We keep getting asked for a machine that meters, mixes and lays two-part epoxy by itself, mostly for bonding panel filters, potting and sealing. We'd build it to order, one customer at a time, about 60 a year. Every customer has their own glue and parts, so the ratio has to be set anywhere from 1:1 to 10:1 by volume without swapping hardware, and held within 5%. I need 200 ml a minute of mixed glue, with up to 25 bar in the lines when the resin is cold. The resin separates on standing and has air in it. Once mixed, it gels within minutes. One fill should take 20 litres of resin and 4 of hardener.

It should lay a bead anywhere in 300 x 250 mm, within 0.5 mm of the seam, on parts up to 80 mm tall and 10 kg. Between beads I want 600 mm/s. The operator loads it standing, so the work should sit 800 to 1000 mm off the floor. It gets 1.5 m of width, 1 m of depth and 1.7 m of height, not counting the mains cord and air hose to the wall. Keep it under 250 kg empty, because two people will roll it into place. Customers have 220 V single phase, of which we may take 900 W, and air at 5 to 7 bar. When someone hits the stop, nothing may move, drop or keep dispensing.

Aim for 15,000 euros in parts and labour. We have the usual small machine builder's shop: mills, lathes, saws, welding and an assembly bench. Around us are suppliers for castings, moulding, printing, sheet metal, extrusions, gears, grinding, heat treatment, springs, circuit boards and coatings, plus the normal catalogues. Customers will want spares they can buy anywhere.

---

**What the brief turns into**

1. *Metering.* At 1:1, 200 ml/min means 100 ml/min of each liquid. At 10:1 it means 182 and 18. The hardener flow therefore varies more than fivefold.
2. *Motion.* The table carries 10 kg of work plus about 3 kg of its own plates. The head must stay up without power.
3. *Gelling.* Resin and hardener must first meet in something that can be thrown away.

**Metering any ratio**

4. Two gear pumps, each with its own motor, set the ratio by speed. Piston cylinders would have to refill in the middle of a long bead, and cylinders linked to one drive would fix the ratio by their bores.
5. Both pumps use gears of module 2 with 17 teeth. A 20 mm face gives 2π × 2² × 17 × 20 = 8.5 cm³ a turn for resin, and a 6 mm face gives 2.6 cm³ for hardener. At 10:1 the hardener pump turns at 7 rpm. With the resin's gears it would crawl at 2 rpm, where leakage counts most.
6. At 25 bar the resin pump needs 2.5 MPa × 8,545 mm³ / 2π = 3.4 N m. A closed-loop stepper with a 5:1 gearbox gives 9 N m.
7. Accuracy comes from the fits: 0.02 mm total side play and 0.025 mm at the tooth tips. The plates are cast iron, and the gears are case-hardened and ground with their plate as a set. A pressure switch stops the pumps at 28 bar, clear of the 25 bar they work at, and a relief valve at 31 bar backs it up.

**Keeping 20 litres ready**

8. Stainless tanks under regulated air push both liquids into the pumps. The large one holds 24 litres to its rim and the small one 5.8. A 90 W geared motor stirs the resin, and a valve on the lid takes a vacuum pump to draw the air out.
9. Relief valves open at 3 bar. The large lid then lifts with 0.3 MPa × π/4 × 278² = 18 kN, or 6 kN for each of three M12 swing bolts: 72 MPa on 84 mm². Each eye nut sits 3 mm deep in its lid. On a flat lid a loosened bolt could swing out under pressure. Here the lid rises with its nut and holds it, and the seal opens after 1.2 mm.

**Mixing late and shutting cleanly**

10. Each liquid has its own needle valve and passage down to a disposable mixer tube. A driven rotor does the mixing. A static mixer relies on flow alone and suits slow 10:1 dosing badly. A third valve flushes the tube with solvent, then air.
11. The valves open by air and shut by spring. The spring gives 7.6 N/mm × 9.5 mm = 72 N when shut. Glue at 25 bar on the 4 mm needle takes 31 N of that, and seal friction about 23 N (an estimate). At 5 bar the piston lifts with 0.5 × 302 mm² = 151 N against 87 N of spring at full lift.

**Moving the work and the head**

12. The table moves front to back under a fixed bridge, and the head moves across and up. A travelling bridge would put about 22 kg in motion and need driving on both sides. The table with 10 kg of work is about 13 kg.
13. X and Y run on toothed belts at 60 mm a turn, so 600 mm/s is 600 rpm. A screw of 10 mm lead would need 3,600 rpm, too fast for a plain stepper. The 1.2 N m motor pulls 126 N at rest on a 9.55 mm pulley radius. I count on 60 N at speed: 4.6 m/s², or 600 mm/s within 40 mm.
14. For cost, both axes share one milled bed, 480 x 100 x 25, with the same rails, belt and motor. The X bed is also the bridge's beam.
15. The mixer hangs 157 mm ahead of the X rails. Head and Z unit load them with about 11 N m, or 110 N a block with the rails 50 mm apart. The blocks are rated at 4.61 kN.
16. The columns are 30 x 100 aluminium bar. A 120 N peak push bends them 0.06 mm even if the beam joints gave no stiffness: 120 × 367³ / (6 × 69,000 × 225,000).
17. Z has a ball screw of 10 mm lead and a spring-applied brake. The 5 kg head load asks 49 N × 10 mm / 2π = 0.08 N m, and the brake holds 1 N m.

**Fitting it on one floor space**

18. Robot and tanks stand side by side on a cabinet 1100 x 650, with the pumps below. The deck at 690 mm puts the fixture's face at 895. A partition keeps liquid from the electrics.
19. The cabinet frame is slotted aluminium profile. A welded frame would need a jig, straightening and paint, and wouldn't let us bolt on each customer's extras. Castors carry the machine once the levelling feet are screwed up.

**Stop, power and leads**

20. The stop button or either pressure switch opens a safety relay. It cuts the 48 V of all drives, the stirrer, and the 24 V of the head's solenoids and of the brakes on X, Y and Z. The valves spring shut and all three axes lock.
21. The robot plugs in with three round plugs of different pin counts. A cable chain takes wires and air to the head, while the two glue hoses arch freely from a clamp behind the bridge.

**Making 60 a year**

- Frame: sawn and drilled in jigs.
- Panels, covers, brackets: laser-cut and bent, without tooling.
- Beds, carriages, manifold: milled 6061, with a bed's rail seats in one set-up.
- Valve and spindle parts: turned, apart from the milled valve bodies and the coiled springs. The three valves are alike inside.
- Pump plates, gears, shafts and axles: milled, turned or hobbed, then ground. Shafts, axles and gears are hardened.
- Tanks: rolled, TIG-welded, leak-tested.
- Bought: motors, drivers, rails, belts, ball screw, bearings, seals, controls except the motion board, mixers.

**Assembly and service**

1. Join posts and lower rails; fit feet, floor, panels and electrics.
2. Build each pump onto its gearbox and screw it to the floor. Add upper rails and deck.
3. Build the belt modules, frame the base round the Y module, then add table, columns and beam.
4. Add the Z unit and the assembled head; bolt the robot down and plug it in.
5. Bolt down the tanks and fit their dressed lids.
6. Lay hoses and cables, fit guard and doors, prime, and weigh the ratio.

To change a mixer, unscrew one retainer, then pull off tube and rotor. Four pegs on the columns' inner faces take light tools on loops.

**Check against the brief**

- Ratio 1:1 to 10:1: met by speed alone. At 200 ml/min the resin pump turns at 12 to 21 rpm and the hardener pump at 39 to 7, of the 80 they can do.
- Ratio within 5%: missed at 10:1, and to be tested at lower ratios. I estimate 2% slip for thin hardener at 5 bar and 20 rpm. At 10:1 and 7 rpm the same leak is about 6%, and it grows with pressure. Correcting the speed takes out a steady leak, but not one that varies. A flow meter must trim the hardener pump as it runs. Which meter reads 18 ml/min, where it sits and how it steers the pump have to be worked out.
- 200 ml/min: pumps met, with 410 at 1:1 and 80 rpm. Flow through hoses and a 2 mm tip with cold resin is to be tested.
- 25 bar: met by calculation. A switch set to 25 bar would trip at the very pressure that cold resin needs, so it opens at 28 and the relief valve at 31. There the resin pump asks 4.2 N m of its 9. The glue takes 39 N of the spring's 72 and friction about 23, so shutting on the 10 N left must be tested. The glue hoses have no rating in the model yet, and must be chosen for at least 31 bar.
- 20 and 4 litres: met, with 24 and 5.8 to the rims.
- Settling and air: to be tested with each resin. The vacuum pump isn't in the model yet and has to be chosen. Filler that settles out can also wear the pump gears, so that needs a running test.
- Gelling: to be tested. How long a filled mixer may stand before it is flushed must be set for each glue.
- Area: met, 350 x 300 of travel. Height: met, 97 mm under the raised tip.
- 10 kg and 600 mm/s: met by calculation; the axis is rated for 11 kg and 800 mm/s.
- 0.5 mm: missed at worst, and to be tested once the nest is changed. A full motor step is 0.3 mm, and the belt axes have no encoders, so a stall goes unnoticed until the next homing. The nest lets a filter shift 0.3 mm each way, and with a full step of lag that makes 0.6 mm, a miss. The nest must press the filter against a fixed edge, and X and Y need encoders or homing before every part.
- Working height: met, 895 mm.
- Space: met without a guard, about 1.31 x 0.83 x 1.53 m. The fixture runs 55 mm out behind the cabinet and needs that kept clear. An interlocked guard round the robot must keep people clear of table and head, and itself stay within 1.5 x 1 x 1.7 m. Guarding is missed until its doors, its switches and its room for table, hoses and chain are worked out.
- Mass: 185 kg estimated without the guard, to be weighed with it. The castors stand beside the levelling feet, 52 mm in from the front and back edges. At 126 mm in, the full machine could tip at about 13 degrees. With its weight at most 860 mm up, the 74 mm gained make that at least 17 (0.23 + 74 / 860 = 0.32), but it should still be rolled empty.
- 900 W: to be measured. At full load the supplies and stirrer should draw (450 + 150) / 0.88 + 90 / 0.55 = 845 W, with efficiencies that I estimate. A 600 W drive supply would make that 1,016 W. The drives should need about 300 W of their 450, also an estimate.
- Air 5 to 7 bar: met. At 5 bar a valve's piston has 151 N against 87 N of spring and about 23 N of friction, and the air unit is rated for 10 bar.
- Stop: to be tested. The valves shut and Z locks. Without brakes on X and Y a fast move would coast on, at worst into its buffers, so both have one like Z's. The Y brake hangs through an opening in the base floor, as the motor alone would clear it by only 7 mm. 105 N at the belt stops the 13 kg table from 600 mm/s in 22 mm, plus 0.6 mm for each millisecond before the brake bites, which is to be measured. The tanks stay under pressure until vented.
- 15,000 euros: not costed. Parts and labour must be priced before release. The shared belt module, plain steppers, profile frame and common valve serve it.
- Spares: met for motors, drivers, guides and seals, which are catalogue types. Missed for our own parts, such as the motion board and the pump gears, which are replaced with their plate as a set. May we stock these ourselves?

**Hands can still reach it**

The guard, the flow meter and the nest's fixed edge asked for above aren't in the model that follows. All three hold up its release.

design.py (build123d, millimetres) builds the pieces and their assembly, and ends with product, the parts list, where each made piece names the folder of its shop programs. Its other words: bodies: what moves as one, the first standing still; joins: how the copies of a body hold; joints: a tree, each at 0 in the pose drawn; couples: gears, screws, belts and cables; springs: their two ends; cables: drawn only; order: each copy with the way it comes from, and how far; show: about six seconds of the product at work; yearly: how many are made in a year; spec: the ratings, loads, sizes and flows of such a product; drives: what moves each axis; tools: tool points with their payload; unit: two parts of one bought reducer or screw; tolerances: datums, sizes and fits that matter, by piece. Part 1 of 7:

FILE: design.py
"""Two-component glue dispensing machine: a three-axis gantry robot with a mixing head, two pressure tanks and two gear pumps on a cabinet."""

import math
from collections import defaultdict
from functools import cache
from typing import NamedTuple

from build123d import *


X, Y, Z = Vector(1, 0, 0), Vector(0, 1, 0), Vector(0, 0, 1)
CUT = Mode.SUBTRACT
ORIGIN = (0, 0, 0)
SIDES = (-1, 1)

# ---------------------------------------------------------------- threads and screws

G18, G14, G38, G34, G1 = 9.728, 13.157, 16.662, 26.441, 33.249  # ISO 228 pipe threads, major diameters
PITCH = {3: 0.5, 4: 0.7, 5: 0.8, 6: 1, 8: 1.25, 10: 1.5, 12: 1.75, 22: 1.5, 24: 1.5, G18: 0.907, G14: 1.337, G38: 1.337, G34: 1.814, G1: 2.309}
CORE = {3: 2.5, 4: 3.3, 5: 4.2, 6: 5, 8: 6.8, 10: 8.5, 12: 10.2, 24: 22.5, G18: 8.8, G14: 11.8, G38: 15.25, G34: 24.5, G1: 30.75}
CLEARANCE = {3: 3.4, 4: 4.5, 5: 5.5, 6: 6.6, 8: 9, 12: 13}
COUNTERBORE = {3: 6.2, 4: 8.2, 5: 9.8, 6: 11}
CAP, BUTTON, SUNK, HEXAGON, GRUB = "ISO4762", "ISO7380", "ISO10642", "ISO4017", "ISO4026"
SCREW_NAME = {CAP: "Cap screw", BUTTON: "Button screw", SUNK: "Countersunk screw", HEXAGON: "Hexagon bolt", GRUB: "Set screw"}
CAP_HEAD = {3: 5.5, 4: 7, 5: 8.5, 6: 10, 8: 13, 12: 18}
BUTTON_HEAD = {3: 5.7, 4: 7.6, 5: 9.5, 6: 10.5, 8: 14}
KEY = {3: 2.5, 4: 3, 5: 4, 6: 5, 8: 6, 12: 10}  # hexagon keys of cap screws
SMALL_KEY = {3: 2, 4: 2.5, 5: 3, 6: 4, 8: 5}  # of button and countersunk screws
HEXAGON_HEAD = {6: 4, 8: 5.3, 12: 7.5}
NUT = {3: (5.5, 2.4), 4: (7, 3.2), 5: (8, 4.7), 6: (10, 5.2), 8: (13, 6.8), 12: (18, 10.8)}  # ISO 4032: across flats, height
THIN_NUT, NYLON_NUT = {5: (8, 2.5), 10: (16, 5)}, {4: (6.6, 5), 5: (7.5, 6.2)}  # ISO 4035: across flats, height; ISO 10511: collar, height
CLINCH = {3: (4.2, 6.3, 1.5), 4: (5.4, 7.9, 2), 5: (6.4, 8.7, 2), 6: (8.7, 11, 4)}  # hole, body, height
BEARING = {"608": (8, 22, 7), "626": (6, 19, 6), "6002": (15, 32, 9), "7000": (10, 26, 8)}  # bore, outside, width
INNER_RING = {"608": 12.5, "626": 10.2, "6002": 20.4, "7000": 15.1}
STUD_END = {5: (8, 4), G18: (12, 6.5), G14: (17, 9), G38: (22, 11), G1: (36, 15)}  # fittings: across flats, length of thread
SPACER_STUD = {3: 5, 6: 8}
CLIP = {12: (9, 18.5, 1.1), 8: (6, 12, 0.7)}  # DIN 6799 for a pin of that size: groove, outside, thickness
PIN_HEAD = {12: (20, 4), 8: (14, 3)}
LEAD_IN = 0.5  # chamfer at the mouth of a seat
EDGE_BREAK = 0.3  # chamfer on the cut edges of plates that a hand meets; it is cut, and not drawn
PIN_FIT = 0.03  # a pin's hole is reamed so much under its size to grip it, or over to slip on
SMALL_DOWEL = (4, 10)
SMALL_PRESS, SMALL_SLIP = round(SMALL_DOWEL[0] - PIN_FIT, 2), round(SMALL_DOWEL[0] + PIN_FIT, 2)
COUPLING_HOLE = 9  # lets a key reach a coupling's clamp screw, and no finger


class Screws(NamedTuple):
    """A pattern of like screws: the points where their heads bear, and the way the heads face."""

    kind: str
    size: int
    length: int
    points: list
    way: Vector = Z

    def under(self, depth):
        """The points that lie so far down the shanks."""
        return [Vector(p) - self.way * depth for p in self.points]

    def moved(self, place):
        return self._replace(points=[(place * Pos(Vector(p))).position for p in self.points], way=turned_by(place, self.way))


class Dowels(NamedTuple):
    """Like pins across a joint: the points where they cross it, and the way from the piece that grips them to the one that slips on."""

    d: int
    length: int
    points: list
    way: Vector
    out: int  # how far they stand out

    def moved(self, place):
        return self._replace(points=[(place * Pos(Vector(p))).position for p in self.points], way=turned_by(place, self.way))


class Key(NamedTuple):
    """DIN 6885 A, square, on the -x side of a shaft along z."""

    width: float
    length: float
    floor: float  # of its keyway, from the axis
    z: float


def turned_by(place, way):
    return (place * Pos(way)).position - place.position


def facing(point, way=Z, across=None):
    """A place at the point, with its z axis along way and its x axis along across."""
    return Location(Plane(point, across or (Y if abs(way.X) > 0.999 else X - way * way.X), way))


def radial(angle):
    return Vector(math.cos(math.radians(angle)), math.sin(math.radians(angle)), 0)


def ring_of(radius, angles, z=0):
    return [radial(angle) * radius + Z * z for angle in angles]


def corners(dx, dy, z=0, x=0, y=0):
    return [(x + i * dx, y + j * dy, z) for i in SIDES for j in SIDES]


def span(size, middle=0):
    return middle - size / 2, middle + size / 2


# ---------------------------------------------------------------- cabinet (from the floor under its front left corner)

PROFILE = 40  # T-slot profile 40 x 40, slot 8
SLOT_LIP = 4.5
SLOT_SHAPE = [(4.1, 20), (4.1, 15.5), (10, 15.5), (10, 12.3), (5.5, 7.8)]  # half a slot, from its mouth to its floor
CORNER_VOID, CORNER_VOID_AT, PROFILE_CORNER = 6, 15, 3
KEY_HOLE = 7  # lets a key reach a rail's end screw
CAB_W = 1100
CAB_D = 650
CAB_Z = 90
DECK_Z, DECK_T = 690, 3
POST_L = DECK_Z - CAB_Z
LONG_RAIL_L, CROSS_RAIL_L = CAB_W - 2 * PROFILE, CAB_D - 2 * PROFILE
LEFT_X, MID_X, RIGHT_X = PROFILE / 2, CAB_W / 2, CAB_W - PROFILE / 2
FRONT_Y, BACK_Y = PROFILE / 2, CAB_D - PROFILE / 2
LOW_RAIL_Z, TOP_RAIL_Z = CAB_Z + PROFILE / 2, DECK_Z - DECK_T - PROFILE / 2
OPENING_Z = (LOW_RAIL_Z + TOP_RAIL_Z) / 2
OPENING_H = TOP_RAIL_Z - LOW_RAIL_Z - PROFILE
POST_NOTCH = PROFILE + 1
FOOT_PLATE, FOOT_PLATE_T, FOOT_PLATE_HOLES = (159, 57), 6, [(120, 0), (0, 42)]  # from the post's axis
FOOT_BOSS, FOOT_BOSS_H = 30, 22  # the foot screws up 16, and the machine rolls on its castors
FOOT_AT, FOOT_D, FOOT_H, FOOT_STUD = (32, 0), 100, 34, 40
FOOT_BOSS_Z = CAB_Z - FOOT_PLATE_T - FOOT_BOSS_H
CASTOR_AT, CASTOR_WHEEL, CASTOR_H, CASTOR_TRAIL = (134, 32), 56, 80, 16  # it swivels clear of the raised foot
PANEL_T = 1.2
DOOR_W, DOOR_H, DOOR_DEPTH, DOOR_GAP = 507, 511, 20, 2
HINGE_W, HINGE_H, HINGE_T, HINGE_HOLES, HINGE_RISE = 64, 44, 4, (21, 11), 196
HANDLE_L, HANDLE_OUT, HANDLE_D, HANDLE_IN = 110, 34, 8, 48
PANEL_H, PANEL_LEG, PANEL_LIP, PANEL_SCREW_RISE = OPENING_H - 2, 30, 12, 180
FAN, FAN_T, FAN_HOLES, FAN_BORE, FAN_AT = 92, 25, 41.25, 88, (27, 122)
AIR_INLET_AT, DRAIN_PLUG_AT, DRAIN_PLUG_HOLE = (-185, -88), (-255, -188), 24
MAINS_INLET_AT, ISOLATOR_AT, ISOLATOR_KEY = (430, -120), (430, 10), (3, 13)  # on the rear panel
MAINS_PLUG_L = 56
VENT_SLOT, VENT_PITCH = (70, 6), 14
PANEL_VENTS = (0, -140, 3, 6)  # in the left panel: their middle, columns and rows
PAN_T = 2  # the cabinet's floor, partition and backplate
PAN_Z = CAB_Z + PROFILE + PAN_T
PAN_X, PAN_Y = (14, CAB_W - 14), (22, CAB_D - 14)
WALL_TOP, WALL_FOOT = DECK_Z - DECK_T - 6, 32
PARTITION_X, PARTITION_Y = MID_X - PROFILE / 2, (70, 604)
BACKPLATE_Y, BACKPLATE_X = CAB_D - PROFILE, (60, 490)
PARTITION_HOLE_AT, BACKPLATE_HOLE_AT = (525, 120), (82, 330)
EARTH_HOLE_AT = (110, 60)  # in the partition
GUARD_T, GUARD_X, GUARD_Y, GUARD_LIP, GUARD_NOTCH = 1, (13, 565), 69.5, 26, 60  # behind the left door; it takes a key to reach the mains gear
GUARD_TOP = TOP_RAIL_Z - PROFILE / 2
GUARD = facing((sum(GUARD_X) / 2, GUARD_Y, (PAN_Z + GUARD_TOP) / 2), Y, -X)
DRIVE_SUPPLY, LOGIC_SUPPLY = (225, 124, 41), (159, 97, 30)
DRIVE_SUPPLY_AT, LOGIC_SUPPLY_AT, LOGIC_SUPPLY_HOLES = (185, 555), (395, 555), ((-39, 0, 0), (39, 0, 0))
DIN_Z, DIN_L, DIN_X = 400, 400, 275  # EN 60715 rail 35 x 7.5
DIN_UNITS = {"Circuit breaker": (118, 36, 82, 70), "Drive contactor": (165, 45, 78, 84), "Stirrer contactor": (215, 45, 78, 84),
             "Safety relay": (255, 23, 100, 110), "PLC": (335, 120, 90, 75), "Terminal blocks": (425, 50, 56, 45)}  # x, width, height, depth
PUMP_DRIVER, PUMP_DRIVER_AT = (150, 97, 52), [(175, 240), (370, 240)]
AIR_UNIT_AT = (PARTITION_X, 480, 440)
FLUSH_VALVE_AT, FLUSH_VALVE_HOLES = (PARTITION_X, 340, 330), [(s * 20, -22, 3) for s in SIDES]
POT_AT, POT_D, POT_H, POT_HOLES = (1025, 440, PAN_Z), 100, 200, 64
DRIP_TRAY, DRIP_TRAY_AT = (325, 176, 20), (832, 178, PAN_Z)  # EN 631 size 1/3
BIG_HOLE, BIG_HOLE_AT = 160, (945, 183)
SPARE_HOLE, SPARE_HOLES_AT = 22, [(686, 230), (698, 126)]
LEVEL_SWITCH_HOLE = 26
HOSE_HOLE, HOSE_HOLE_AT = 50, (625, 570)
GLAND_AT, BACKPLATE_HOLE = (1030, 520), 20
EARTH_STUD, STUD_FLANGE, WASHER_T, LUG_PALM = 8, 0.8, 0.5, 1  # an earth joint: weld stud, toothed washer, lug and nut
EARTH_AT = {"Rear panel": (390, -170), "Left panel": (-150, 30), "Right panel": (-130, -190), "Door": (-205, 0), "Cabinet floor": (250, 440), "Deck": (130, 480),
            "Inner guard": (50, -60)}
EARTH_BAR, EARTH_BAR_AT, EARTH_WAYS = (110, 9, 6), (165, 305), range(-35, 36, 10)

DECK_SCREWS = Screws(BUTTON, 5, 12, [*[(x, FRONT_Y, DECK_Z) for x in range(230, CAB_W - 200, 160)], *[(x, BACK_Y, DECK_Z) for x in range(140, CAB_W - 100, 410)],
                                     *[(x, 450, DECK_Z) for x in (LEFT_X, MID_X, RIGHT_X)]])
PAN_SCREWS = Screws(BUTTON, 5, 10, [(x, y, PAN_Z) for x in (LEFT_X, MID_X, RIGHT_X) for y in (120, CAB_D - 120)])
WALL_FOOT_SCREWS = Screws(BUTTON, 5, 10, [*[(PARTITION_X - 20, y, PAN_Z + PAN_T) for y in (150, 500)], *[(x, BACKPLATE_Y - 20, PAN_Z + PAN_T) for x in (80, 470)]])
PARTITION_SCREWS = Screws(BUTTON, 5, 10, [(PARTITION_X - PAN_T, y, TOP_RAIL_Z) for y in (150, 500)], -X)
BACKPLATE_SCREWS = Screws(BUTTON, 5, 10, [(x, BACKPLATE_Y - PAN_T, TOP_RAIL_Z) for x in (100, 450)], -Y)
CATCH_SCREWS = Screws(CAP, 4, 10, [(MID_X + s * 32, 50, PAN_Z + 4) for s in SIDES])
HINGE_SCREWS = Screws(SUNK, 5, 12, [(HINGE_HOLES[0], s * HINGE_HOLES[1], HINGE_T) for s in SIDES])
HINGE_PLACES = [Pos(-DOOR_W / 2 - DOOR_GAP / 2, s * HINGE_RISE, 0) for s in SIDES]  # on the door
HANDLE_SCREWS = Screws(BUTTON, 4, 8, [(DOOR_W / 2 - HANDLE_IN, s * HANDLE_L / 2, -PANEL_T) for s in SIDES], -Z)
FAN_SCREWS = Screws(BUTTON, 4, 35, corners(FAN_HOLES, FAN_HOLES, 1.6, *FAN_AT))
MAINS_INLET_SCREWS = Screws(BUTTON, 3, 8, [(MAINS_INLET_AT[0] + s * 21, MAINS_INLET_AT[1], 3) for s in SIDES])
DRIVE_SUPPLY_SCREWS = Screws(BUTTON, 4, 6, [(DRIVE_SUPPLY_AT[0] + x, BACKPLATE_Y, DRIVE_SUPPLY_AT[1] + z) for x, z, _ in corners(75, 25)], Y)
LOGIC_SUPPLY_SCREWS = Screws(BUTTON, 3, 5, [(LOGIC_SUPPLY_AT[0] + x, BACKPLATE_Y, LOGIC_SUPPLY_AT[1]) for x, _, _ in LOGIC_SUPPLY_HOLES], Y)
DIN_SCREWS = Screws(BUTTON, 4, 8, [(DIN_X + s * (DIN_L / 2 - 10), BACKPLATE_Y - PAN_T - 1, DIN_Z) for s in SIDES], -Y)
PUMP_DRIVER_SCREWS = Screws(BUTTON, 4, 8, [(x + s * (PUMP_DRIVER[0] / 2 - 5), BACKPLATE_Y - PAN_T - 3, z) for x, z in PUMP_DRIVER_AT for s in SIDES], -Y)
EARTH_BAR_SCREWS = Screws(BUTTON, 4, 12, [(EARTH_BAR_AT[0] + s * (EARTH_BAR[0] / 2 - 7), BACKPLATE_Y - PAN_T - EARTH_BAR[2] - WASHER_T, EARTH_BAR_AT[1]) for s in SIDES], -Y)
AIR_UNIT_SCREWS = Screws(BUTTON, 4, 8, [(PARTITION_X + 3, AIR_UNIT_AT[1] + s * 38, AIR_UNIT_AT[2] + 30) for s in SIDES], X)
FLUSH_VALVE_SCREWS = Screws(BUTTON, 4, 8, FLUSH_VALVE_HOLES).moved(facing(FLUSH_VALVE_AT, X))
POT_SCREWS = Screws(BUTTON, 5, 10, [(0, s * POT_HOLES, 3) for s in SIDES]).moved(Pos(POT_AT))
GUARD_FOOT_SCREWS = Screws(BUTTON, 5, 10, [(x, GUARD_Y - GUARD_LIP / 2, PAN_Z + GUARD_T) for x in (100, 440)])
GUARD_TOP_SCREWS = Screws(BUTTON, 5, 10, [(x, GUARD_Y - GUARD_LIP / 2, GUARD_TOP - GUARD_T) for x in (LEFT_X, MID_X)], -Z)


def panel_screws(width, side):
    """Through one upright flange of a panel, into the post."""
    return Screws(BUTTON, 5, 10, [(side * (width / 2 - PANEL_T), s * PANEL_SCREW_RISE, -PROFILE / 2) for s in SIDES], -X * side)


# ---------------------------------------------------------------- belt module of the X and Y axes (x along the travel, z = 0 on the rail seats)

BED_L, BED_W, BED_T = 480, 100, 25
RAIL_L, RAIL_W, RAIL_H, RAIL_PITCH, RAIL_SINK, RAIL_AT = 470, 15, 10, 40, 4.5, 25  # miniature profile rail 15
BLOCK_L, BLOCK_W, BLOCK_H, BLOCK_GAP, BLOCK_HOLES = 42, 32, 16, 4, (10, 12.5)
RAIL_SHOULDER = 2
BELT_PITCH, BELT_W, BELT_TEETH, PULLEY_TEETH = 3, 15, 300, 20  # HTD 3M
BELT_BACK, BELT_LAND, BELT_TOOTH = 0.8, 0.38, 1.15
PULLEY_R = PULLEY_TEETH * BELT_PITCH / (2 * math.pi)
BELT_SPAN = (BELT_TEETH - PULLEY_TEETH) * BELT_PITCH / 2
BELT_Z, MOTOR_X = -8, 207.5
IDLER_X = MOTOR_X - BELT_SPAN
PULLEY_FACE, PULLEY_FLANGE, PULLEY_FLANGE_T, PULLEY_HUB, PULLEY_HUB_L = 16.4, 23, 1.2, 16, 7.5
CHANNEL_W, CHANNEL_DEPTH, IDLER_SLEEVE = 32, 18, 9
TENSION_OUT, TENSION_IN = 2, 8  # the idler slides out to tighten the belt, and in to let it over the flanges
MOTOR, MOTOR_L, BRAKE_L, MOTOR_HOLES, MOTOR_PILOT, MOTOR_FLANGE, MOTOR_SHAFT = 56.4, 56, 30, 23.57, 38.1, 5, 8  # NEMA 23
TENSIONER_L, TENSIONER_W, TENSIONER_T, TENSIONER_BOSS = 44, 58, 6, 10
BED_END_SCREW, BED_END_DOWEL, DOWEL_D, DOWEL_L = 40, 12, 5, 16
DOWEL_PRESS, DOWEL_SLIP = round(DOWEL_D - PIN_FIT, 2), round(DOWEL_D + PIN_FIT, 2)
CARRIAGE_T, EAR_T = 8, 8
CARRIAGE_TOP = BLOCK_H + CARRIAGE_T
BUFFER_D, BUFFER_H, BUFFER_STUD = 10, 10, 7
BUFFER_Z = 20.5  # a row of buffers at each end meets the carriage's edge
X_BUFFERS = [s * y for s in SIDES for y in (6, 44.5)]  # on both sides of the guide blocks, which stand out of this carriage
Y_BUFFERS = range(-40, 41, 20)
LUG_L, LUG_BACK, LUG_LAND, LUG_GROOVE, CLAMP_T, CLAMP_HOLE, BELT_SQUEEZE = 29, -2, 1.5, 1.9, 3, 3.2, 0.15
LUG_FACE, CLAMP_Y = PULLEY_R - BELT_LAND, PULLEY_R + BELT_BACK - BELT_SQUEEZE
SENSOR_AT, SENSOR_H, SENSOR_HOLES = (-175, -45.5, 0), 11, 10
FLAG_L, FLAG_T, FLAG_FOOT, FLAG_LEG, FLAG_SCREW = 20, 1, 15, 10, 9.5
SENSOR_LEAD_AT = (SENSOR_AT[0], SENSOR_AT[1] + 1, 0)


class Carriage(NamedTuple):
    length: float
    width: float
    top: float  # of its two ears
    blocks: float  # each side of the middle
    flag: float
    at: float  # where it stands on its bed
    travel: float


X_CARRIAGE = Carriage(104, 98, 32, 36, 0, -175, 350)
Y_CARRIAGE = Carriage(154, 140, 46, 55, -22, -115, 300)


def rail_holes(length):
    count = int(length - 12) // RAIL_PITCH + 1
    return [(k - (count - 1) / 2) * RAIL_PITCH for k in range(count)]


def rail_screws(length, apart):
    return Screws(CAP, 3, 12, [(x, s * apart, RAIL_H - RAIL_SINK) for s in SIDES for x in rail_holes(length)])


def block_screws(along, apart):
    return Screws(CAP, 3, 8, [p for x, y, _ in corners(along, apart) for p in corners(*BLOCK_HOLES, BLOCK_H + 4.5, x, y)])


def carriage_dowels(carriage):
    """One in each ear."""
    return Dowels(*SMALL_DOWEL, [(0, s * (carriage.width - EAR_T) / 2, carriage.top) for s in SIDES], Z, 5)


def flag_screws(carriage):
    return FLAG_SCREWS.moved(Pos(carriage.flag, SENSOR_AT[1], 0))


MOTOR_SCREWS = Screws(CAP, 4, 12, corners(MOTOR_HOLES, MOTOR_HOLES, -MOTOR_FLANGE), -Z)
TENSIONER_SCREWS = Screws(CAP, 4, 12, [(IDLER_X + 9, s * 22, -BED_T - TENSIONER_T) for s in SIDES], -Z)
PULLEY_SCREW = Screws(GRUB, 4, 4, [(0, MOTOR_SHAFT / 2 + 3.5, 5)], Y)
IDLER_SCREW = Screws(CAP, 5, 30, [(IDLER_X, 0, 2)])
LUG_SCREWS = Screws(CAP, 4, 10, [(s * 9.5, 3.5, BLOCK_H + 3.5) for s in SIDES])
CLAMP_SCREWS = Screws(BUTTON, 3, 10, [(s * 3.5, CLAMP_Y + CLAMP_T, (RAIL_H + BLOCK_H) / 2) for s in SIDES], Y)  # a key reaches them over the rail, between the blocks
SENSOR_SCREWS = Screws(BUTTON, 3, 8, [(s * SENSOR_HOLES, 0, 3) for s in SIDES])
FLAG_SCREWS = Screws(BUTTON, 3, 6, [(s * 5, FLAG_SCREW, BLOCK_H - FLAG_T) for s in SIDES], -Z)

# ---------------------------------------------------------------- robot base and bridge (from the base's underside, in the middle, over the cabinet's front)

ROBOT_FOOT_D, ROBOT_FOOT_H, ROBOT_FOOT_STUD = 50, 45, 15
ROBOT = Pos(245, 0, DECK_Z + ROBOT_FOOT_H)
ROBOT_FEET = [(s * 185, y, 0) for s in SIDES for y in (65, 585)]
BASE_HALF, BASE_FRONT, BASE_BACK, BASE_TOP, BASE_SEAM = BED_L / 2, -52, 650, 122, 500
BASE_FLOOR_T, WALL_T, SKIN_T, TOP_COVER_T = 6, 10, 1.5, 3
Y_BRAKE_HOLE = (-31, 58), (567, 628)  # in the base floor, with room for the motor's lead
PANEL_LEAN, PANEL_CHIN, PANEL_RETURN = 35, 20, 22
PANEL_TOP_Y = BASE_FRONT + (BASE_TOP - PANEL_CHIN) * math.tan(math.radians(PANEL_LEAN))
PANEL = facing((0, BASE_FRONT, PANEL_CHIN), Vector(0, -math.cos(math.radians(PANEL_LEAN)), math.sin(math.radians(PANEL_LEAN))), X)
PANEL_WING, PANEL_WING_DEPTH = (30, 110), 45
SCREEN_AT, SCREEN_BEZEL, SCREEN_GLASS, SCREEN_CASE, SCREEN_STUDS = (60, 61), (178, 114), (124, 93), (148, 96, 30), (82, 40)
BUTTON_HOLE, BUTTON_Y, STOP_X, START_X, PURGE_X = 22.3, 58, -176, -98, 183
TAIL_SLOPE, TAIL_TOP = (BASE_SEAM + 2, 560), 88
Y_BED_AT = (0, 390, 94)
Y_MODULE = facing(Y_BED_AT, Z, Y)
FRONT_WALL_Y, REAR_WALL_Y = Y_BED_AT[1] - BED_L / 2 - WALL_T, Y_BED_AT[1] + BED_L / 2
WALL_WINDOW, WALL_WINDOW_AT = (100, 44), (155, 47)
WALL_SEAT, SEAT_DEPTH, BASE_DOWEL_Z = 12, 1, 47  # the cross walls are milled to length and stand in milled seats: the base is as wide as the beam is long
Y_COVER_W, Y_COVER_Y, Y_COVER_UNDER, Y_SLOT_HALF, TOWER_HALF = 120, (21, 642), 135, 72, 55
STANDOFF_D = 7.1  # self-clinching standoff M4
AXIS_DRIVER, AXIS_DRIVERS_AT = (118, 75, 34), [(-155, y) for y in (215, 310, 405)]
MIXER_DRIVER, MIXER_DRIVER_AT = (96, 61, 28), (160, 440)
BOARD, BOARD_T, BOARD_AT, BOARD_INSET, BOARD_RISE = (100, 130), 1.6, (150, 270), 5, 10
BOARD_PLUGS = {"supply": (-25, 56), "bus": (0, 56), "tower": (25, 56), "z": (-42, 30), "x": (-42, 5), "y": (-42, -20), "mixer": (42, 38), "chain": (42, 12), "x home": (42, -14), "y home": (42, -34),
               "stop": (42, -50), "screen": (-20, -56), "buttons": (15, -56)}
PLUG_H = 7
BASE_CABLE_HOLE, BASE_CABLE_AT = 40, (0, 480)  # in the deck
GX_THREAD, GX_FRONT, GX_BACK, GX_PLUG_L = 20, 13, 13.5, 45  # GX20 round connector
GX_SOCKETS = {name: facing((x, BASE_BACK, 47), Y) for name, x in (("Power", -189), ("Bus", -155), ("Stop", -121))}  # in the tail cover
TAIL_HOLE, TAIL_HOLE_AT = 32, (175, 47)
TABLE, FIXTURE = (240, 220, 8), (300, 270, 12)
TABLE_SHIFT = 30  # back from its carriage, so that its travel is centred under the nozzle
TABLE_ON_CARRIAGE = facing((TABLE_SHIFT, 0, Y_CARRIAGE.top), Z, -Y)
TABLE_GRID, TABLE_PIN, TABLE_PINS_AT = 50, 6, [(0, s * 75, 0) for s in SIDES]
FILTER, FILTER_AT, NEST_DEPTH = (78, 240, 16), 95, 3
COLUMN_T, COLUMN_Y = 30, (550, 650)
X_BED_AT = (0, 576, 439)
X_MODULE = facing(X_BED_AT, -Y, X)
BRIDGE_TOP = X_BED_AT[2] + BED_W / 2
COLUMN_GRIP = 21
BEAM_COVER = (524, 79)
TRAY_Y, TRAY_RIM = (549, 602.5), 13
CHAIN_W, CHAIN_H, CHAIN_PITCH, CHAIN_WALL, CHAIN_Y, CHAIN_END_X = 36, 24, 25, 3, 573, 215
CHAIN_LINKS, CHAIN_TOP_LINKS = 13, 6
BRACKET_T = 3  # motor hood and the Z unit's shelves
HOSE_CLAMP, HOSE_D, HOSE_APART = (40, 20, 18), 11, 10
HOOD, HOOD_AT, HOOD_LEGS = (108, 96), (219, 654, 513), {"x-": 45, "x+": 95, "y+": 110}
TOWER_AT, TOWER_D, TOWER_BASE_H, LENS_H, LENS_PITCH = (210, 645), 50, 74, 38, 44
PEG_Z, PEG_Y, PEG_L = (200, 294), 565, 34
AIR_BLOCK_AT = (BASE_HALF + COLUMN_T, 585, 335)

BASE_FLOOR_SCREWS = Screws(CAP, 5, 16, [*[(s * (BASE_HALF - WALL_T / 2), y, 0) for s in SIDES for y in (100, 340, 540)],
                                        *[(s * 60, y + WALL_T / 2, 0) for s in SIDES for y in (FRONT_WALL_Y, REAR_WALL_Y)]], -Z)
TOP_COVER_SCREWS = Screws(SUNK, 3, 10, [(s * (BASE_HALF - WALL_T / 2), y, BASE_TOP + TOP_COVER_T) for s in SIDES for y in (60, 270, 480)])
TAIL_TOP_SCREWS = Screws(BUTTON, 4, 8, [(s * (BASE_HALF - WALL_T / 2 - 0.5), 588, TAIL_TOP + SKIN_T) for s in SIDES])
TAIL_REAR_SCREWS = Screws(BUTTON, 4, 8, [(s * (BASE_HALF - WALL_T / 2 - 0.5), BASE_BACK + SKIN_T, 47) for s in SIDES], Y)
Y_COVER_FRONT_SCREWS = Screws(BUTTON, 4, 8, [(s * 45, 32, Y_COVER_UNDER + SKIN_T) for s in SIDES])
Y_COVER_REAR_SCREWS = Screws(BUTTON, 4, 8, [(s * 45, REAR_WALL_Y + WALL_T / 2, Y_COVER_UNDER + SKIN_T) for s in SIDES])
AXIS_DRIVER_SCREWS = Screws(BUTTON, 4, 8, [(x + s * (AXIS_DRIVER[0] / 2 - 5), y, BASE_FLOOR_T + 3) for x, y in AXIS_DRIVERS_AT for s in SIDES])
MIXER_DRIVER_SCREWS = Screws(BUTTON, 4, 8, [(MIXER_DRIVER_AT[0] + s * (MIXER_DRIVER[0] / 2 - 5), MIXER_DRIVER_AT[1], BASE_FLOOR_T + 3) for s in SIDES])
BOARD_HOLES = corners(BOARD[0] / 2 - BOARD_INSET, BOARD[1] / 2 - BOARD_INSET)
BOARD_SCREWS = Screws(BUTTON, 3, 6, BOARD_HOLES).moved(Pos(*BOARD_AT, BASE_FLOOR_T + BOARD_RISE + BOARD_T))
TABLE_SCREWS = Screws(CAP, 4, 12, corners((Y_CARRIAGE.width - EAR_T) / 2, 60, 3.5, 0, -TABLE_SHIFT))
FIXTURE_SCREWS = Screws(CAP, 5, 12, [(0, s * 2 * TABLE_GRID, TABLE[2] + 5) for s in SIDES])
BEAM_COVER_SCREWS = Screws(BUTTON, 3, 8, [(x, COLUMN_Y[0] - SKIN_T, X_BED_AT[2] + z) for x, z, _ in corners(BASE_HALF + COLUMN_T / 2, 25)], -Y)
TRAY_SCREWS = Screws(BUTTON, 3, 8, [(x, 594.5, BRIDGE_TOP + SKIN_T) for x in (-150, 0, 150)])
CHAIN_SCREWS = Screws(BUTTON, 3, 10, [(-x, 9, 2) for x in (12, 30)])
CHAIN_FOOT = Pos(CHAIN_END_X, CHAIN_Y, BRIDGE_TOP + SKIN_T)
HOOD_SCREWS = Screws(BUTTON, 4, 10, [(BASE_HALF + COLUMN_T + BRACKET_T, 630, z) for z in (430, 470)], X)
HOSE_CLAMP_AT = facing((190, HOOD_AT[1] + HOOD[1] / 2, 440), Y)
HOSE_CLAMP_SCREW = Screws(BUTTON, 5, 25, [Z * HOSE_CLAMP[2]])
AIR_BLOCK_SCREWS = Screws(CAP, 4, 25, [(AIR_BLOCK_AT[0] + 18, AIR_BLOCK_AT[1], AIR_BLOCK_AT[2] + s * 38) for s in SIDES], X)


def wall_screws(side):
    """Through a side plate into the ends of both cross walls."""
    return Screws(CAP, 5, 16, [(side * (BASE_HALF - 5.2), y + WALL_T / 2, z) for y in (FRONT_WALL_Y, REAR_WALL_Y) for z in (22, 72)], X * side)


def wall_dowels(side, walls=(FRONT_WALL_Y, REAR_WALL_Y)):
    return Dowels(*SMALL_DOWEL, [(side * (BASE_HALF - WALL_T + SEAT_DEPTH), y + WALL_T / 2, BASE_DOWEL_Z) for y in walls], X * side, 5)


def wing_screws(side):
    """Through skin and side plate into the front panel's wing."""
    return Screws(BUTTON, 4, 16, [(side * (BASE_HALF + SKIN_T), y, -32) for y in (46, 96)], X * side).moved(PANEL)


def skin_screws(side):
    return Screws(BUTTON, 4, 8, [(side * (BASE_HALF + SKIN_T), y, 78) for y in (120, 480)], X * side)


def y_bed_screws(end):
    return Screws(CAP, 6, 25, [(s * BED_END_SCREW, Y_BED_AT[1] + end * (BED_L / 2 + WALL_T), Y_BED_AT[2] - BED_T / 2) for s in SIDES], Y * end)


def column_foot_screws(side):
    return Screws(CAP, 6, 30, [(side * (BASE_HALF + COLUMN_GRIP), y, z) for y in (565, 612) for z in (22, 72)], X * side)


def column_dowels(side):
    """They carry the column while its screws go in, and set the bridge square."""
    return Dowels(DOWEL_D, DOWEL_L, [(side * BASE_HALF, y, BASE_DOWEL_Z) for y in (557, 620)], X * side, DOWEL_L - WALL_T)


def beam_screws(side):
    return Screws(CAP, 6, 35, [(side * (BASE_HALF + COLUMN_GRIP), X_BED_AT[1] + BED_T / 2, X_BED_AT[2] + s * BED_END_SCREW) for s in SIDES], X * side)


def bed_dowels(end, module=Location()):
    """Where the two dowels cross a bed's end face."""
    return [(module * Pos(end * BED_L / 2, s * BED_END_DOWEL, -BED_T / 2)).position for s in SIDES]


def buffers_at(end, module, row):
    return [(module * Pos(end * BED_L / 2, y, BUFFER_Z)).position for y in row]


# ---------------------------------------------------------------- Z unit (from the middle of the X carriage's face)

Z_UNIT = Pos(X_CARRIAGE.at, X_BED_AT[1] - X_CARRIAGE.top, X_BED_AT[2])
Z_TRAVEL, Z_LEAD = 100, 10
Z_HALF, Z_BACK_T, Z_BOTTOM, Z_TOP, Z_FRONT = 56.5, 8, -137, 190, -84
Z_FOOT_T, Z_CAP_T, Z_COVER_T = 10, 6, 1.2
Z_SLOT = (-76.5, -65)  # between front and side covers, where the yoke comes out
Z_RAIL_L, Z_RAIL_AT, Z_RAIL_MID, Z_BLOCK_MID, Z_BLOCKS = 200, 38, -23, 28, 23
Z_SCREW_Y, Z_SCREW_D, Z_JOURNAL = -40, 12, 34
NUT_D, NUT_L, NUT_FLANGE, NUT_FLATS, NUT_FLANGE_T, NUT_CIRCLE = 24, 40, 40, 30, 10, 16  # ball nut 12 x 10
SLIDER_HALF, SLIDER_Z, SLIDER_BOSS, SLIDER_BOSS_TOP, SLIDER_FRONT = 55, (-14, 79), 21, 12, -67
SLIDER_BACK = -Z_BACK_T - BLOCK_H
SLIDER_BOSS_MID, YOKE_SCREW_X = (SLIDER_Z[0] + SLIDER_BOSS_TOP) / 2, 16
YOKE_HALF, YOKE_TOP, YOKE_T, YOKE_FRONT = 68, 60, 8, -87
LOCK_NUT_Z = Z_JOURNAL + 2 * BEARING["7000"][2]
BEARING_PROUD = 0.3  # the pair stands out of its block, so that the retainer clamps its outer rings
BEARING_BLOCK_HALF, BEARING_BLOCK_Z, BEARING_BLOCK_FRONT, BEARING_FOOT_TOP, BEARING_FOOT_T = 19, (31, LOCK_NUT_Z - BEARING_PROUD), -60, 74, 8
RETAINER_T, LOCK_NUT = 2, (17, 8)
Z_MOTOR_PLATE, Z_MOTOR_PLATE_FRONT = (92, 100), -72
Z_COUPLING, Z_COUPLING_AT = (25, 28), 64
Z_BUFFER_AT = (38, -30)
Z_LEAD_HOLE, Z_LEAD_HOLE_D, Z_CAP_HOLE, Z_CAP_HOLE_D = (48, -16), 9, (36, -40), 20
LEAD_GROOVE_W, LEAD_GROOVE_DEPTH, LEAD_GROOVE_X = 6, 3, 5  # behind the bearing block, it keeps the home switch's lead from the guide blocks
MAST_AT, MAST_H, MAST_D, MAST_CAP_H, MAST_STUD = (-8, -44), 120, (46, 26), 36, (3, 19)  # its stud: relief, length
SHELF_Z, SHELF_OUT, SHELF_Y, SHELF_FOOT = 146, 122, (-92, -8), 86
VALVE_BANK, VALVE_BANK_AT = (56, 84, 30), (93, -50)
CHAIN_SHELF_Z, CHAIN_SHELF_X, CHAIN_SHELF_OUT = 204, (-10, 45), 50
Z_RAILS = facing((0, -Z_BACK_T, Z_RAIL_MID), -Y, Z)
Z_SLIDE = facing((0, -Z_BACK_T, Z_BLOCK_MID), -Y, Z)
Z_SENSOR = facing((-7, -Z_BACK_T, 0), -Y, Z)
Z_MOTOR = facing((0, Z_SCREW_Y, Z_MOTOR_PLATE[1]), -Z, -Y)
CHAIN_HEAD = Pos(40, CHAIN_Y - X_BED_AT[1] + X_CARRIAGE.top, CHAIN_SHELF_Z)

Z_BACK_SCREWS = Screws(CAP, 4, 12, [(x, -3.5, z) for x, z, _ in corners(24, (X_CARRIAGE.width - EAR_T) / 2)], -Y)
Z_RAIL_SCREWS = rail_screws(Z_RAIL_L, Z_RAIL_AT).moved(Z_RAILS)
Z_BLOCK_SCREWS = block_screws(Z_BLOCKS, Z_RAIL_AT).moved(Z_SLIDE)
BALL_NUT_SCREWS = Screws(BUTTON, 4, 20, ring_of(NUT_CIRCLE, range(45, 360, 90), SLIDER_BOSS_TOP + NUT_FLANGE_T)).moved(Pos(0, Z_SCREW_Y, 0))  # low heads: the buffer stops the slider first
BEARING_FOOT_SCREWS = Screws(CAP, 4, 16, [(s * 14, -Z_BACK_T - BEARING_FOOT_T, z) for s in SIDES for z in (60, 69)], -Y)
RETAINER_SCREWS = Screws(BUTTON, 3, 8, corners(14, 14, LOCK_NUT_Z + RETAINER_T, 0, Z_SCREW_Y))
Z_BULKHEAD_SCREWS = Screws(CAP, 4, 12, [(s * 38, -4.5, z) for s in SIDES for z in (Z_BOTTOM + Z_FOOT_T / 2, sum(Z_MOTOR_PLATE) / 2)], Y)
Z_CAP_SCREWS = Screws(BUTTON, 4, 12, [(s * 40, -Z_BACK_T / 2, Z_TOP + Z_CAP_T) for s in SIDES])
YOKE_SCREWS = Screws(CAP, 4, 10, [(x, SLIDER_FRONT - 3.5, z) for x, z, _ in corners(YOKE_SCREW_X, 8, 0, 0, SLIDER_BOSS_MID)], -Y)
YOKE_DOWELS = Dowels(*SMALL_DOWEL, [(s * YOKE_SCREW_X, SLIDER_FRONT, SLIDER_BOSS_MID) for s in SIDES], -Y, 5)
Z_RAIL_DOWELS = Dowels(*SMALL_DOWEL, [(Z_RAIL_AT + (RAIL_W + SMALL_DOWEL[0]) / 2, -Z_BACK_T, z) for z in span(Z_RAIL_L - 24, Z_RAIL_MID)], -Y, 2)  # the datum rail lies against them
Z_BACK_DOWELS = carriage_dowels(X_CARRIAGE).moved(Z_UNIT.inverse() * X_MODULE * Pos(X_CARRIAGE.at, 0))
Z_FRONT_SCREWS = Screws(BUTTON, 3, 6, [(s * 30, Z_FRONT, z) for s in SIDES for z in (Z_BOTTOM + Z_FOOT_T / 2, Z_TOP + Z_CAP_T / 2)], -Y)
MAST_SCREW = Screws(BUTTON, 6, 20, [(*MAST_AT, Z_TOP + 3.5)], -Z)
CHAIN_SHELF_SCREWS = Screws(BUTTON, 4, 10, [(x, BRACKET_T, 172) for x in (2, 33)], Y)
VALVE_BANK_SCREWS = Screws(BUTTON, 4, 10, [(VALVE_BANK_AT[0], VALVE_BANK_AT[1] + s * 25, SHELF_Z - BRACKET_T) for s in SIDES], -Z)


def z_side_screws(side):
    return Screws(BUTTON, 3, 6, [(side * (Z_HALF + Z_COVER_T), y, z) for y, z in ((-45, Z_BOTTOM + Z_FOOT_T / 2), (-Z_BACK_T / 2, -100), (-Z_BACK_T / 2, 170))], X * side)


def z_bulkhead_side_screws(side):
    """Into the motor plate's edge; on the right they carry the valve shelf too."""
    return Screws(BUTTON, 3, 10, [(side * (Z_HALF + Z_COVER_T + BRACKET_T * (side > 0)), y, sum(Z_MOTOR_PLATE) / 2) for y in (-45, -58)], X * side)


# ---------------------------------------------------------------- mixing head (from where the valves' axes meet the mixer's)

HEAD_BACK, HEAD_PLATE_T, HEAD_PLATE_Z = 30, 8, (-24, 92)
HEAD = Pos(0, YOKE_FRONT - HEAD_PLATE_T - HEAD_BACK, -30)
MANIFOLD_HALF, MANIFOLD_FRONT, MANIFOLD_Z = 20, -28, (-24, 20)
PASSAGE_D, OUTLET_R, MIXER_SEAT_Z, RETAINER_THREAD, RETAINER_HEAD, RETAINER_FLATS = 3, 7.6, -12, 24, 30, 27
SPINDLE_D, SPINDLE_Z, SPINDLE_SEAL, SPINDLE_PILOT, SPINDLE_COLLAR = 6, (-24, 52), (10, 3), 1.5, (8.5, 6)
SPINDLE_END, SPINDLE_END_Z, SPINDLE_FLAT, SPINDLE_GROOVE = 5.9, -12.5, (2, 7), (5.1, (-15.5, -14))  # the rotor slips on, and its finger clicks into the groove
ROTOR_HUB, ROTOR_FINGER, ROTOR_BARB = 8.6, (2.4, 9.5), 0.35
UPPER_SEAL_Z, WEEP_CHAMBER, WEEP_FLOOR, WEEP_D, WEEP_Z, WEEP_Y = MANIFOLD_Z[1] - SPINDLE_PILOT - 0.5, 8, -6, 3.5, -4, 22
CHECK_VALVE, CHECK_BORE = (3, 7), 2.5
MIXER_MOTOR_PLATE, MIXER_MOTOR_L, MIXER_COUPLING, MIXER_COUPLING_AT = (66, 74), 92, (20, 24), 41
SPINDLE_HOUSING_H, SPINDLE_HOUSING_BORE, SPINDLE_HOUSING_HOLE = MIXER_MOTOR_PLATE[0] + 2 - MANIFOLD_Z[1], (22, 29), 5  # its end centres the motor's plate
MIXER_BELL, MIXER_D, MIXER_TIP_Z, MIXER_STAGES = (22, 6), 15, -152, 10
VALVE_SIDE, VALVE_L, VALVE_SEAT_D, VALVE_SEAT_Z, VALVE_CHAMBER, VALVE_INLET_Z = 32, 38, 2.5, 6, 7, 26
NEEDLE_D, NEEDLE_LIFT, NEEDLE_SEAL, ROD_RING_SEAT = 4, 2, (10, 4), (6.4, 2)
BUSH_Z, BUSH_GROOVE, WEEP_CHANNEL = (35.5, 41.5), (8, (36.8, 38.8)), (2, 1)
CYLINDER_D, CYLINDER_TOP, CYLINDER_BORE, CYLINDER_FLOOR, AIR_PORT_Z = 40, 69, 20, 51, 47.5
PISTON_Z, PISTON_GROOVE = (52, 60), (16.6, 2.65)
VALVE_CAP_TOP, SPRING_SEAT_Z, VALVE_SPRING = 82, 76, (14, 1.6, 4.5, 25.5)  # spring: outside, wire, active coils, free length
VALVE_SCREW_R, VALVE_SCREW_Z = 14.5, CYLINDER_TOP + 4
VALVES = {"resin": facing((-MANIFOLD_HALF, 0, 0), -X, -Y), "hardener": facing((MANIFOLD_HALF, 0, 0), X, -Y), "purge": facing((0, MANIFOLD_FRONT, 0), -Y, X)}

VALVE_SCREWS = Screws(CAP, 4, 80, ring_of(VALVE_SCREW_R, (45, 225), VALVE_SCREW_Z))  # into the manifold
VALVE_CAP_SCREWS = Screws(CAP, 4, 45, ring_of(VALVE_SCREW_R, (135, 315), VALVE_SCREW_Z))  # they hold the valve together
VALVE_DOWELS = Dowels(*SMALL_DOWEL, ring_of(VALVE_SCREW_R, (135, 315)), Z, 5)
STROKE_SCREW = Screws(GRUB, 5, 25, [(0, 0, PISTON_Z[1] + NEEDLE_LIFT + 25)])
MANIFOLD_SCREWS = Screws(CAP, 4, 10, [(s * 12, HEAD_BACK + 3.5, z) for s in SIDES for z in (-15, 11)], Y)
MANIFOLD_DOWELS = Dowels(*SMALL_DOWEL, [(s * 12, HEAD_BACK, -2) for s in SIDES], Y, 5)
MIXER_PLATE_SCREWS = Screws(CAP, 4, 10, [(s * 13, HEAD_BACK + 3.5, sum(MIXER_MOTOR_PLATE) / 2) for s in SIDES], Y)
SPINDLE_HOUSING_SCREWS = Screws(CAP, 4, 55, [(0, s * 15, MANIFOLD_Z[1] + SPINDLE_HOUSING_H) for s in SIDES])
HEAD_SCREWS = Screws(CAP, 4, 16, [(s * (YOKE_HALF - EAR_T / 2), HEAD_BACK, z) for s in SIDES for z in (50, 82)], -Y)
HEAD_DOWELS = Dowels(*SMALL_DOWEL, [(s * (YOKE_HALF - EAR_T / 2), HEAD_BACK + HEAD_PLATE_T, 66) for s in SIDES], -Y, 5)
MIXER_MOTOR = facing((0, 0, MIXER_MOTOR_PLATE[1]), -Z, -Y)

# ---------------------------------------------------------------- pressure tanks (from the deck, on the tank's axis)


class Tank(NamedTuple):
    at: tuple
    d: float
    wall: float
    foot: float  # the shell's lower edge
    plate: float  # thickness of bottom and rim
    rim: float  # the rim's top
    lid_d: float
    lid_t: float
    ring: float  # bore and cord of the lid's O-ring
    cord: float
    bolt: int
    bolt_r: float
    bolt_l: float
    pin_z: float
    outlet: tuple
    switch: tuple  # the low-level switch in the bottom
    level_angle: float
    level_z: tuple

    @property
    def r(self):
        return self.d / 2

    @property
    def under(self):
        """The bottom is set in so far that its fillet weld is as strong as the wall."""
        return self.foot + self.wall + WELD_ROOM

    @property
    def floor(self):
        return self.under + self.plate

    @property
    def groove(self):
        """In the rim, where the ring sits stretched on its inner wall: middle radius, width and depth."""
        width = 1.35 * self.cord
        return (self.ring + RING_STRETCH + width) / 2, width, 0.76 * self.cord

    @property
    def top(self):
        return self.rim + self.lid_t

    @property
    def eye_w(self):
        return self.bolt + 2

    @property
    def over_lugs(self):
        return self.eye_w + 2 * (LUG_PLAY + LUG_T)


LARGE = Tank((968, 175, DECK_Z), 280, 4, 85, 8, 518, 324, 15, 270, 5, 12, 159, 110, 447, (-35, 0), (10, 45), -75, (115, 490))
SMALL = Tank((670, 359, DECK_Z), 160, 2, 0, 6, 313, 196, 12, 152, 4, 8, 95, 75, 264, (0, 0), (45, 0), -165, (40, 228))
PIVOT_PLAY, PIVOT_END_PLAY, LUG_ROOT = 0.3, 1, 5  # a lug's root is so many bolt diameters high
WELD_ROOM, RIM_OUT, RIM_IN, RING_STRETCH, LUG_T, LUG_PLAY = 2, 5, 9, 1, 6, 0.5
SEAM_ANGLE = 90  # the shell's seam lies at the back
BOLT_ANGLES, EYE_NUT_TURN, FILL_VALVE_TURN = (0, 120, 240), 15, 25
NUT_RECESS = 3  # in the lid: under pressure it keeps a loosened bolt from swinging out
BASE_RING, LEG_D, LEG_R, LEG_ANGLES = (268, 220, 10), 25, 120, (105, 225, 345)
TAB, TAB_ANGLES = (28, 26, 4), (45, 135, 225, 315)
OUTLET_D, OUTLET_BORE, OUTLET_END, OUTLET_THREAD_L = 28, 20, -50, 14
BOSS_PLAY = 0.25
FILL_ANGLE, FILL_Z, FILL_BOSS, FILL_REACH, FILL_DROP = -25, 447, (42, 52), 222, 43
LEVEL_BOSS, BOSS_INSIDE, LEVEL_SWITCH_L = (20, 18), 5, 36
STIRRER_D, STIRRER_SEAL, STIRRER_PILOT, STIRRER_COLLAR, STIRRER_Z = 15, (24, 5), 2, (20, 12), (-75, 49)
SEAL_RETAINER = (46, 20, 2)
STIRRER_HOUSING, STIRRER_NECK, STIRRER_COUPLING, STIRRER_COUPLING_AT = (64, 32), (40, 34), (32, 34), 33
STIRRER_KEY, GEARHEAD_KEY = Key(5, 12, 4.5, 42), Key(5, 12, 4.5, -10)
STIRRER_TUBE, STIRRER_TUBE_Z, STIRRER_PIN_Z, STIRRER_SOCKET = (20, 2.5), (-396, -30), -55, (15.25, 48)
PADDLE, PADDLE_Z = (220, 80, 3), -416
GEARHEAD, GEARHEAD_H, GEARHEAD_HOLES, GEARHEAD_OFFSET, POST_H, DRIVE_H = 90, 55, 36.8, 18, 70, 155

STIRRER_POSTS = corners(GEARHEAD_HOLES, GEARHEAD_HOLES, 0, GEARHEAD_OFFSET)
RELIEF_H = {"Large": 74, "Small": 104}
REGULATOR_Z, REGULATOR_BODY, GAUGE_D, AIR_TEE_Z, AIR_COCK_L, FILL_VALVE, FILL_END = 35, 36, (52, 40), 105, 38, (41, 84), (35, 48)
LARGE_PORTS = {"regulator": (44, -82), "vent": (101, -50), "relief": (84, -76), "air": (-40, 66), "vacuum": (-62, -14), "gauge": (-100, 35)}
SIGHT_GLASS_AT = (-16, -92)
SMALL_PORTS = {"regulator": (-6, -26), "vent": (2, 34), "relief": (40, 22), "vacuum": (-52, 8)}
LEVERS = {LARGE: {"vacuum": -100, "vent": 10}, SMALL: {"vacuum": 180, "vent": 10}}  # shut; each has room to open anticlockwise

STIRRER_HOUSING_SCREWS = Screws(CAP, 5, 40, ring_of(25, range(0, 360, 90), STIRRER_HOUSING[1]))
SEAL_RETAINER_SCREWS = Screws(BUTTON, 4, 8, ring_of(18, range(45, 360, 120), -LARGE.lid_t - SEAL_RETAINER[2]), -Z)
GEARHEAD_SCREWS = Screws(CAP, 6, 65, STIRRER_POSTS).moved(Pos(0, 0, POST_H + GEARHEAD_H))
STIRRER_PIN = Screws(CAP, 5, 30, [(0, -STIRRER_TUBE[0] / 2, STIRRER_PIN_Z)], -Y)
RING_BOLTS = Screws(HEXAGON, 8, 25, ring_of(LEG_R + 2, (60, 180, 300), BASE_RING[2]))
TAB_BOLTS = Screws(HEXAGON, 6, 16, ring_of(SMALL.r + 17, TAB_ANGLES, TAB[2]))

# ---------------------------------------------------------------- gear pumps (z along the drive shaft, from the drive plate's back)

GEAR_MODULE, GEAR_TEETH, GEAR_BACKLASH = 2, 17, 0.1
SIDE_PLAY, TIP_PLAY, PUMP_PLAY = 0.02, 0.025, 0.01  # metering fits; shaft, gear bore and dowels together let a gear move 0.015
GEAR_CENTRES = GEAR_MODULE * GEAR_TEETH
GEAR_D = GEAR_MODULE * (GEAR_TEETH + 2)
RESIN_GEAR, HARDENER_GEAR = 20, 6  # face widths: 8.5 and 2.6 cm3 a turn
PUMP_PLATE, DRIVE_PLATE_T, PORT_PLATE_T = (104, 76), 22, 30
PUMP_BORE, PUMP_JOURNAL, PUMP_SHAFT_END, PUMP_SEAL = 12, 12, -41, (22, 7)
PUMP_SHAFT, AXLE_SEAT, PUMP_DOWEL_HOLE = round(PUMP_BORE - PUMP_PLAY, 2), round(PUMP_BORE - PIN_FIT, 2), round(DOWEL_D + PUMP_PLAY, 2)
PUMP_DOWEL_SEAT = round(DOWEL_D - PUMP_PLAY, 2)  # a light grip: cast iron cracks round a tight pin
PUMP_PORTS = [(GEAR_CENTRES / 2, s * 19, 0) for s in SIDES]  # outlet and inlet
PUMP_DOWELS = [(GEAR_CENTRES / 2 + s * 44, 0, 0) for s in SIDES]
LOBE_W, DRIVE_PIN, KEYWAY_TO, KEYWAY_R = 14, (4, 8), 7.8, 0.5
DRIVE_PIN_TIP, DRIVE_PIN_SEAT = KEYWAY_TO - 0.1, round(DRIVE_PIN[0] - PUMP_PLAY, 2)  # a light grip, hard in hard; the seat is blind, so the pin can't leave the keyway
HOUSING_D, HOUSING_BORE, HOUSING_L, HOUSING_END, HOUSING_FLANGE, HOUSING_SPIGOT = 56, 46, 102, 8, (110, 10), (17, 2.5)  # spigot: bore, length
CRADLE_T, CRADLE_W, CRADLE_L, CRADLE_TOP, PUMP_AXIS_H = 5, 120, 80, 46, 68
CRADLE_Z = HOUSING_FLANGE[1] - HOUSING_L
GEARBOX, GEARBOX_HOLES, GEARBOX_PILOT, GEARBOX_SHAFT = 86, 34.8, 73, (14, 45)  # NEMA 34 flange
PUMP_COUPLING, PUMP_COUPLING_AT = (40, 66), -82
PUMP_DOWEL_IN = 10  # into each outer plate
DRAIN, SWITCH_PORT_Z, SWITCH_L = (3, 1), 9, 58
SWITCH_PORT = (GEAR_CENTRES / 2 + PUMP_PLATE[0] / 2, PUMP_PORTS[0][1], SWITCH_PORT_Z)  # on the port plate, into the outlet
RELIEF_PORT, RELIEF_SEAT, RELIEF_BORE = (GEAR_CENTRES / 2, PUMP_PLATE[1] / 2, 10), (10, 37), 8  # its cartridge crosses the inlet, and opens the outlet into it
DRAIN_END = radial(48) * 22  # under the inlet's lobe
TRAP_GROOVE_W, TRAP_GROOVE_DEPTH, TRAP_GROOVE_R, TRAP_LAND = 8, 2, 2, 5.5  # a groove from each port relieves the liquid that the mesh traps; the land keeps the ports apart
PUMP_KEY, GEARBOX_KEY = Key(4, 20, 3.5, -28), Key(5, 20, 4, 32)
PUMPS = {"Resin": (facing((910, 270, PAN_Z + PUMP_AXIS_H), -Y, X), RESIN_GEAR), "Hardener": (facing((720, 270, PAN_Z + PUMP_AXIS_H), -Y, X), HARDENER_GEAR)}

GEARBOX_SCREWS = Screws(CAP, 5, 25, corners(GEARBOX_HOLES, GEARBOX_HOLES, -HOUSING_L - 10), -Z)
HOUSING_SCREWS = Screws(CAP, 5, 16, ring_of(18, range(45, 360, 90), -HOUSING_END), -Z)
CRADLE_SCREWS = Screws(CAP, 6, 12, [(s * 48, CRADLE_T - PUMP_AXIS_H, CRADLE_Z + z) for s in SIDES for z in (22, 66)], Y)
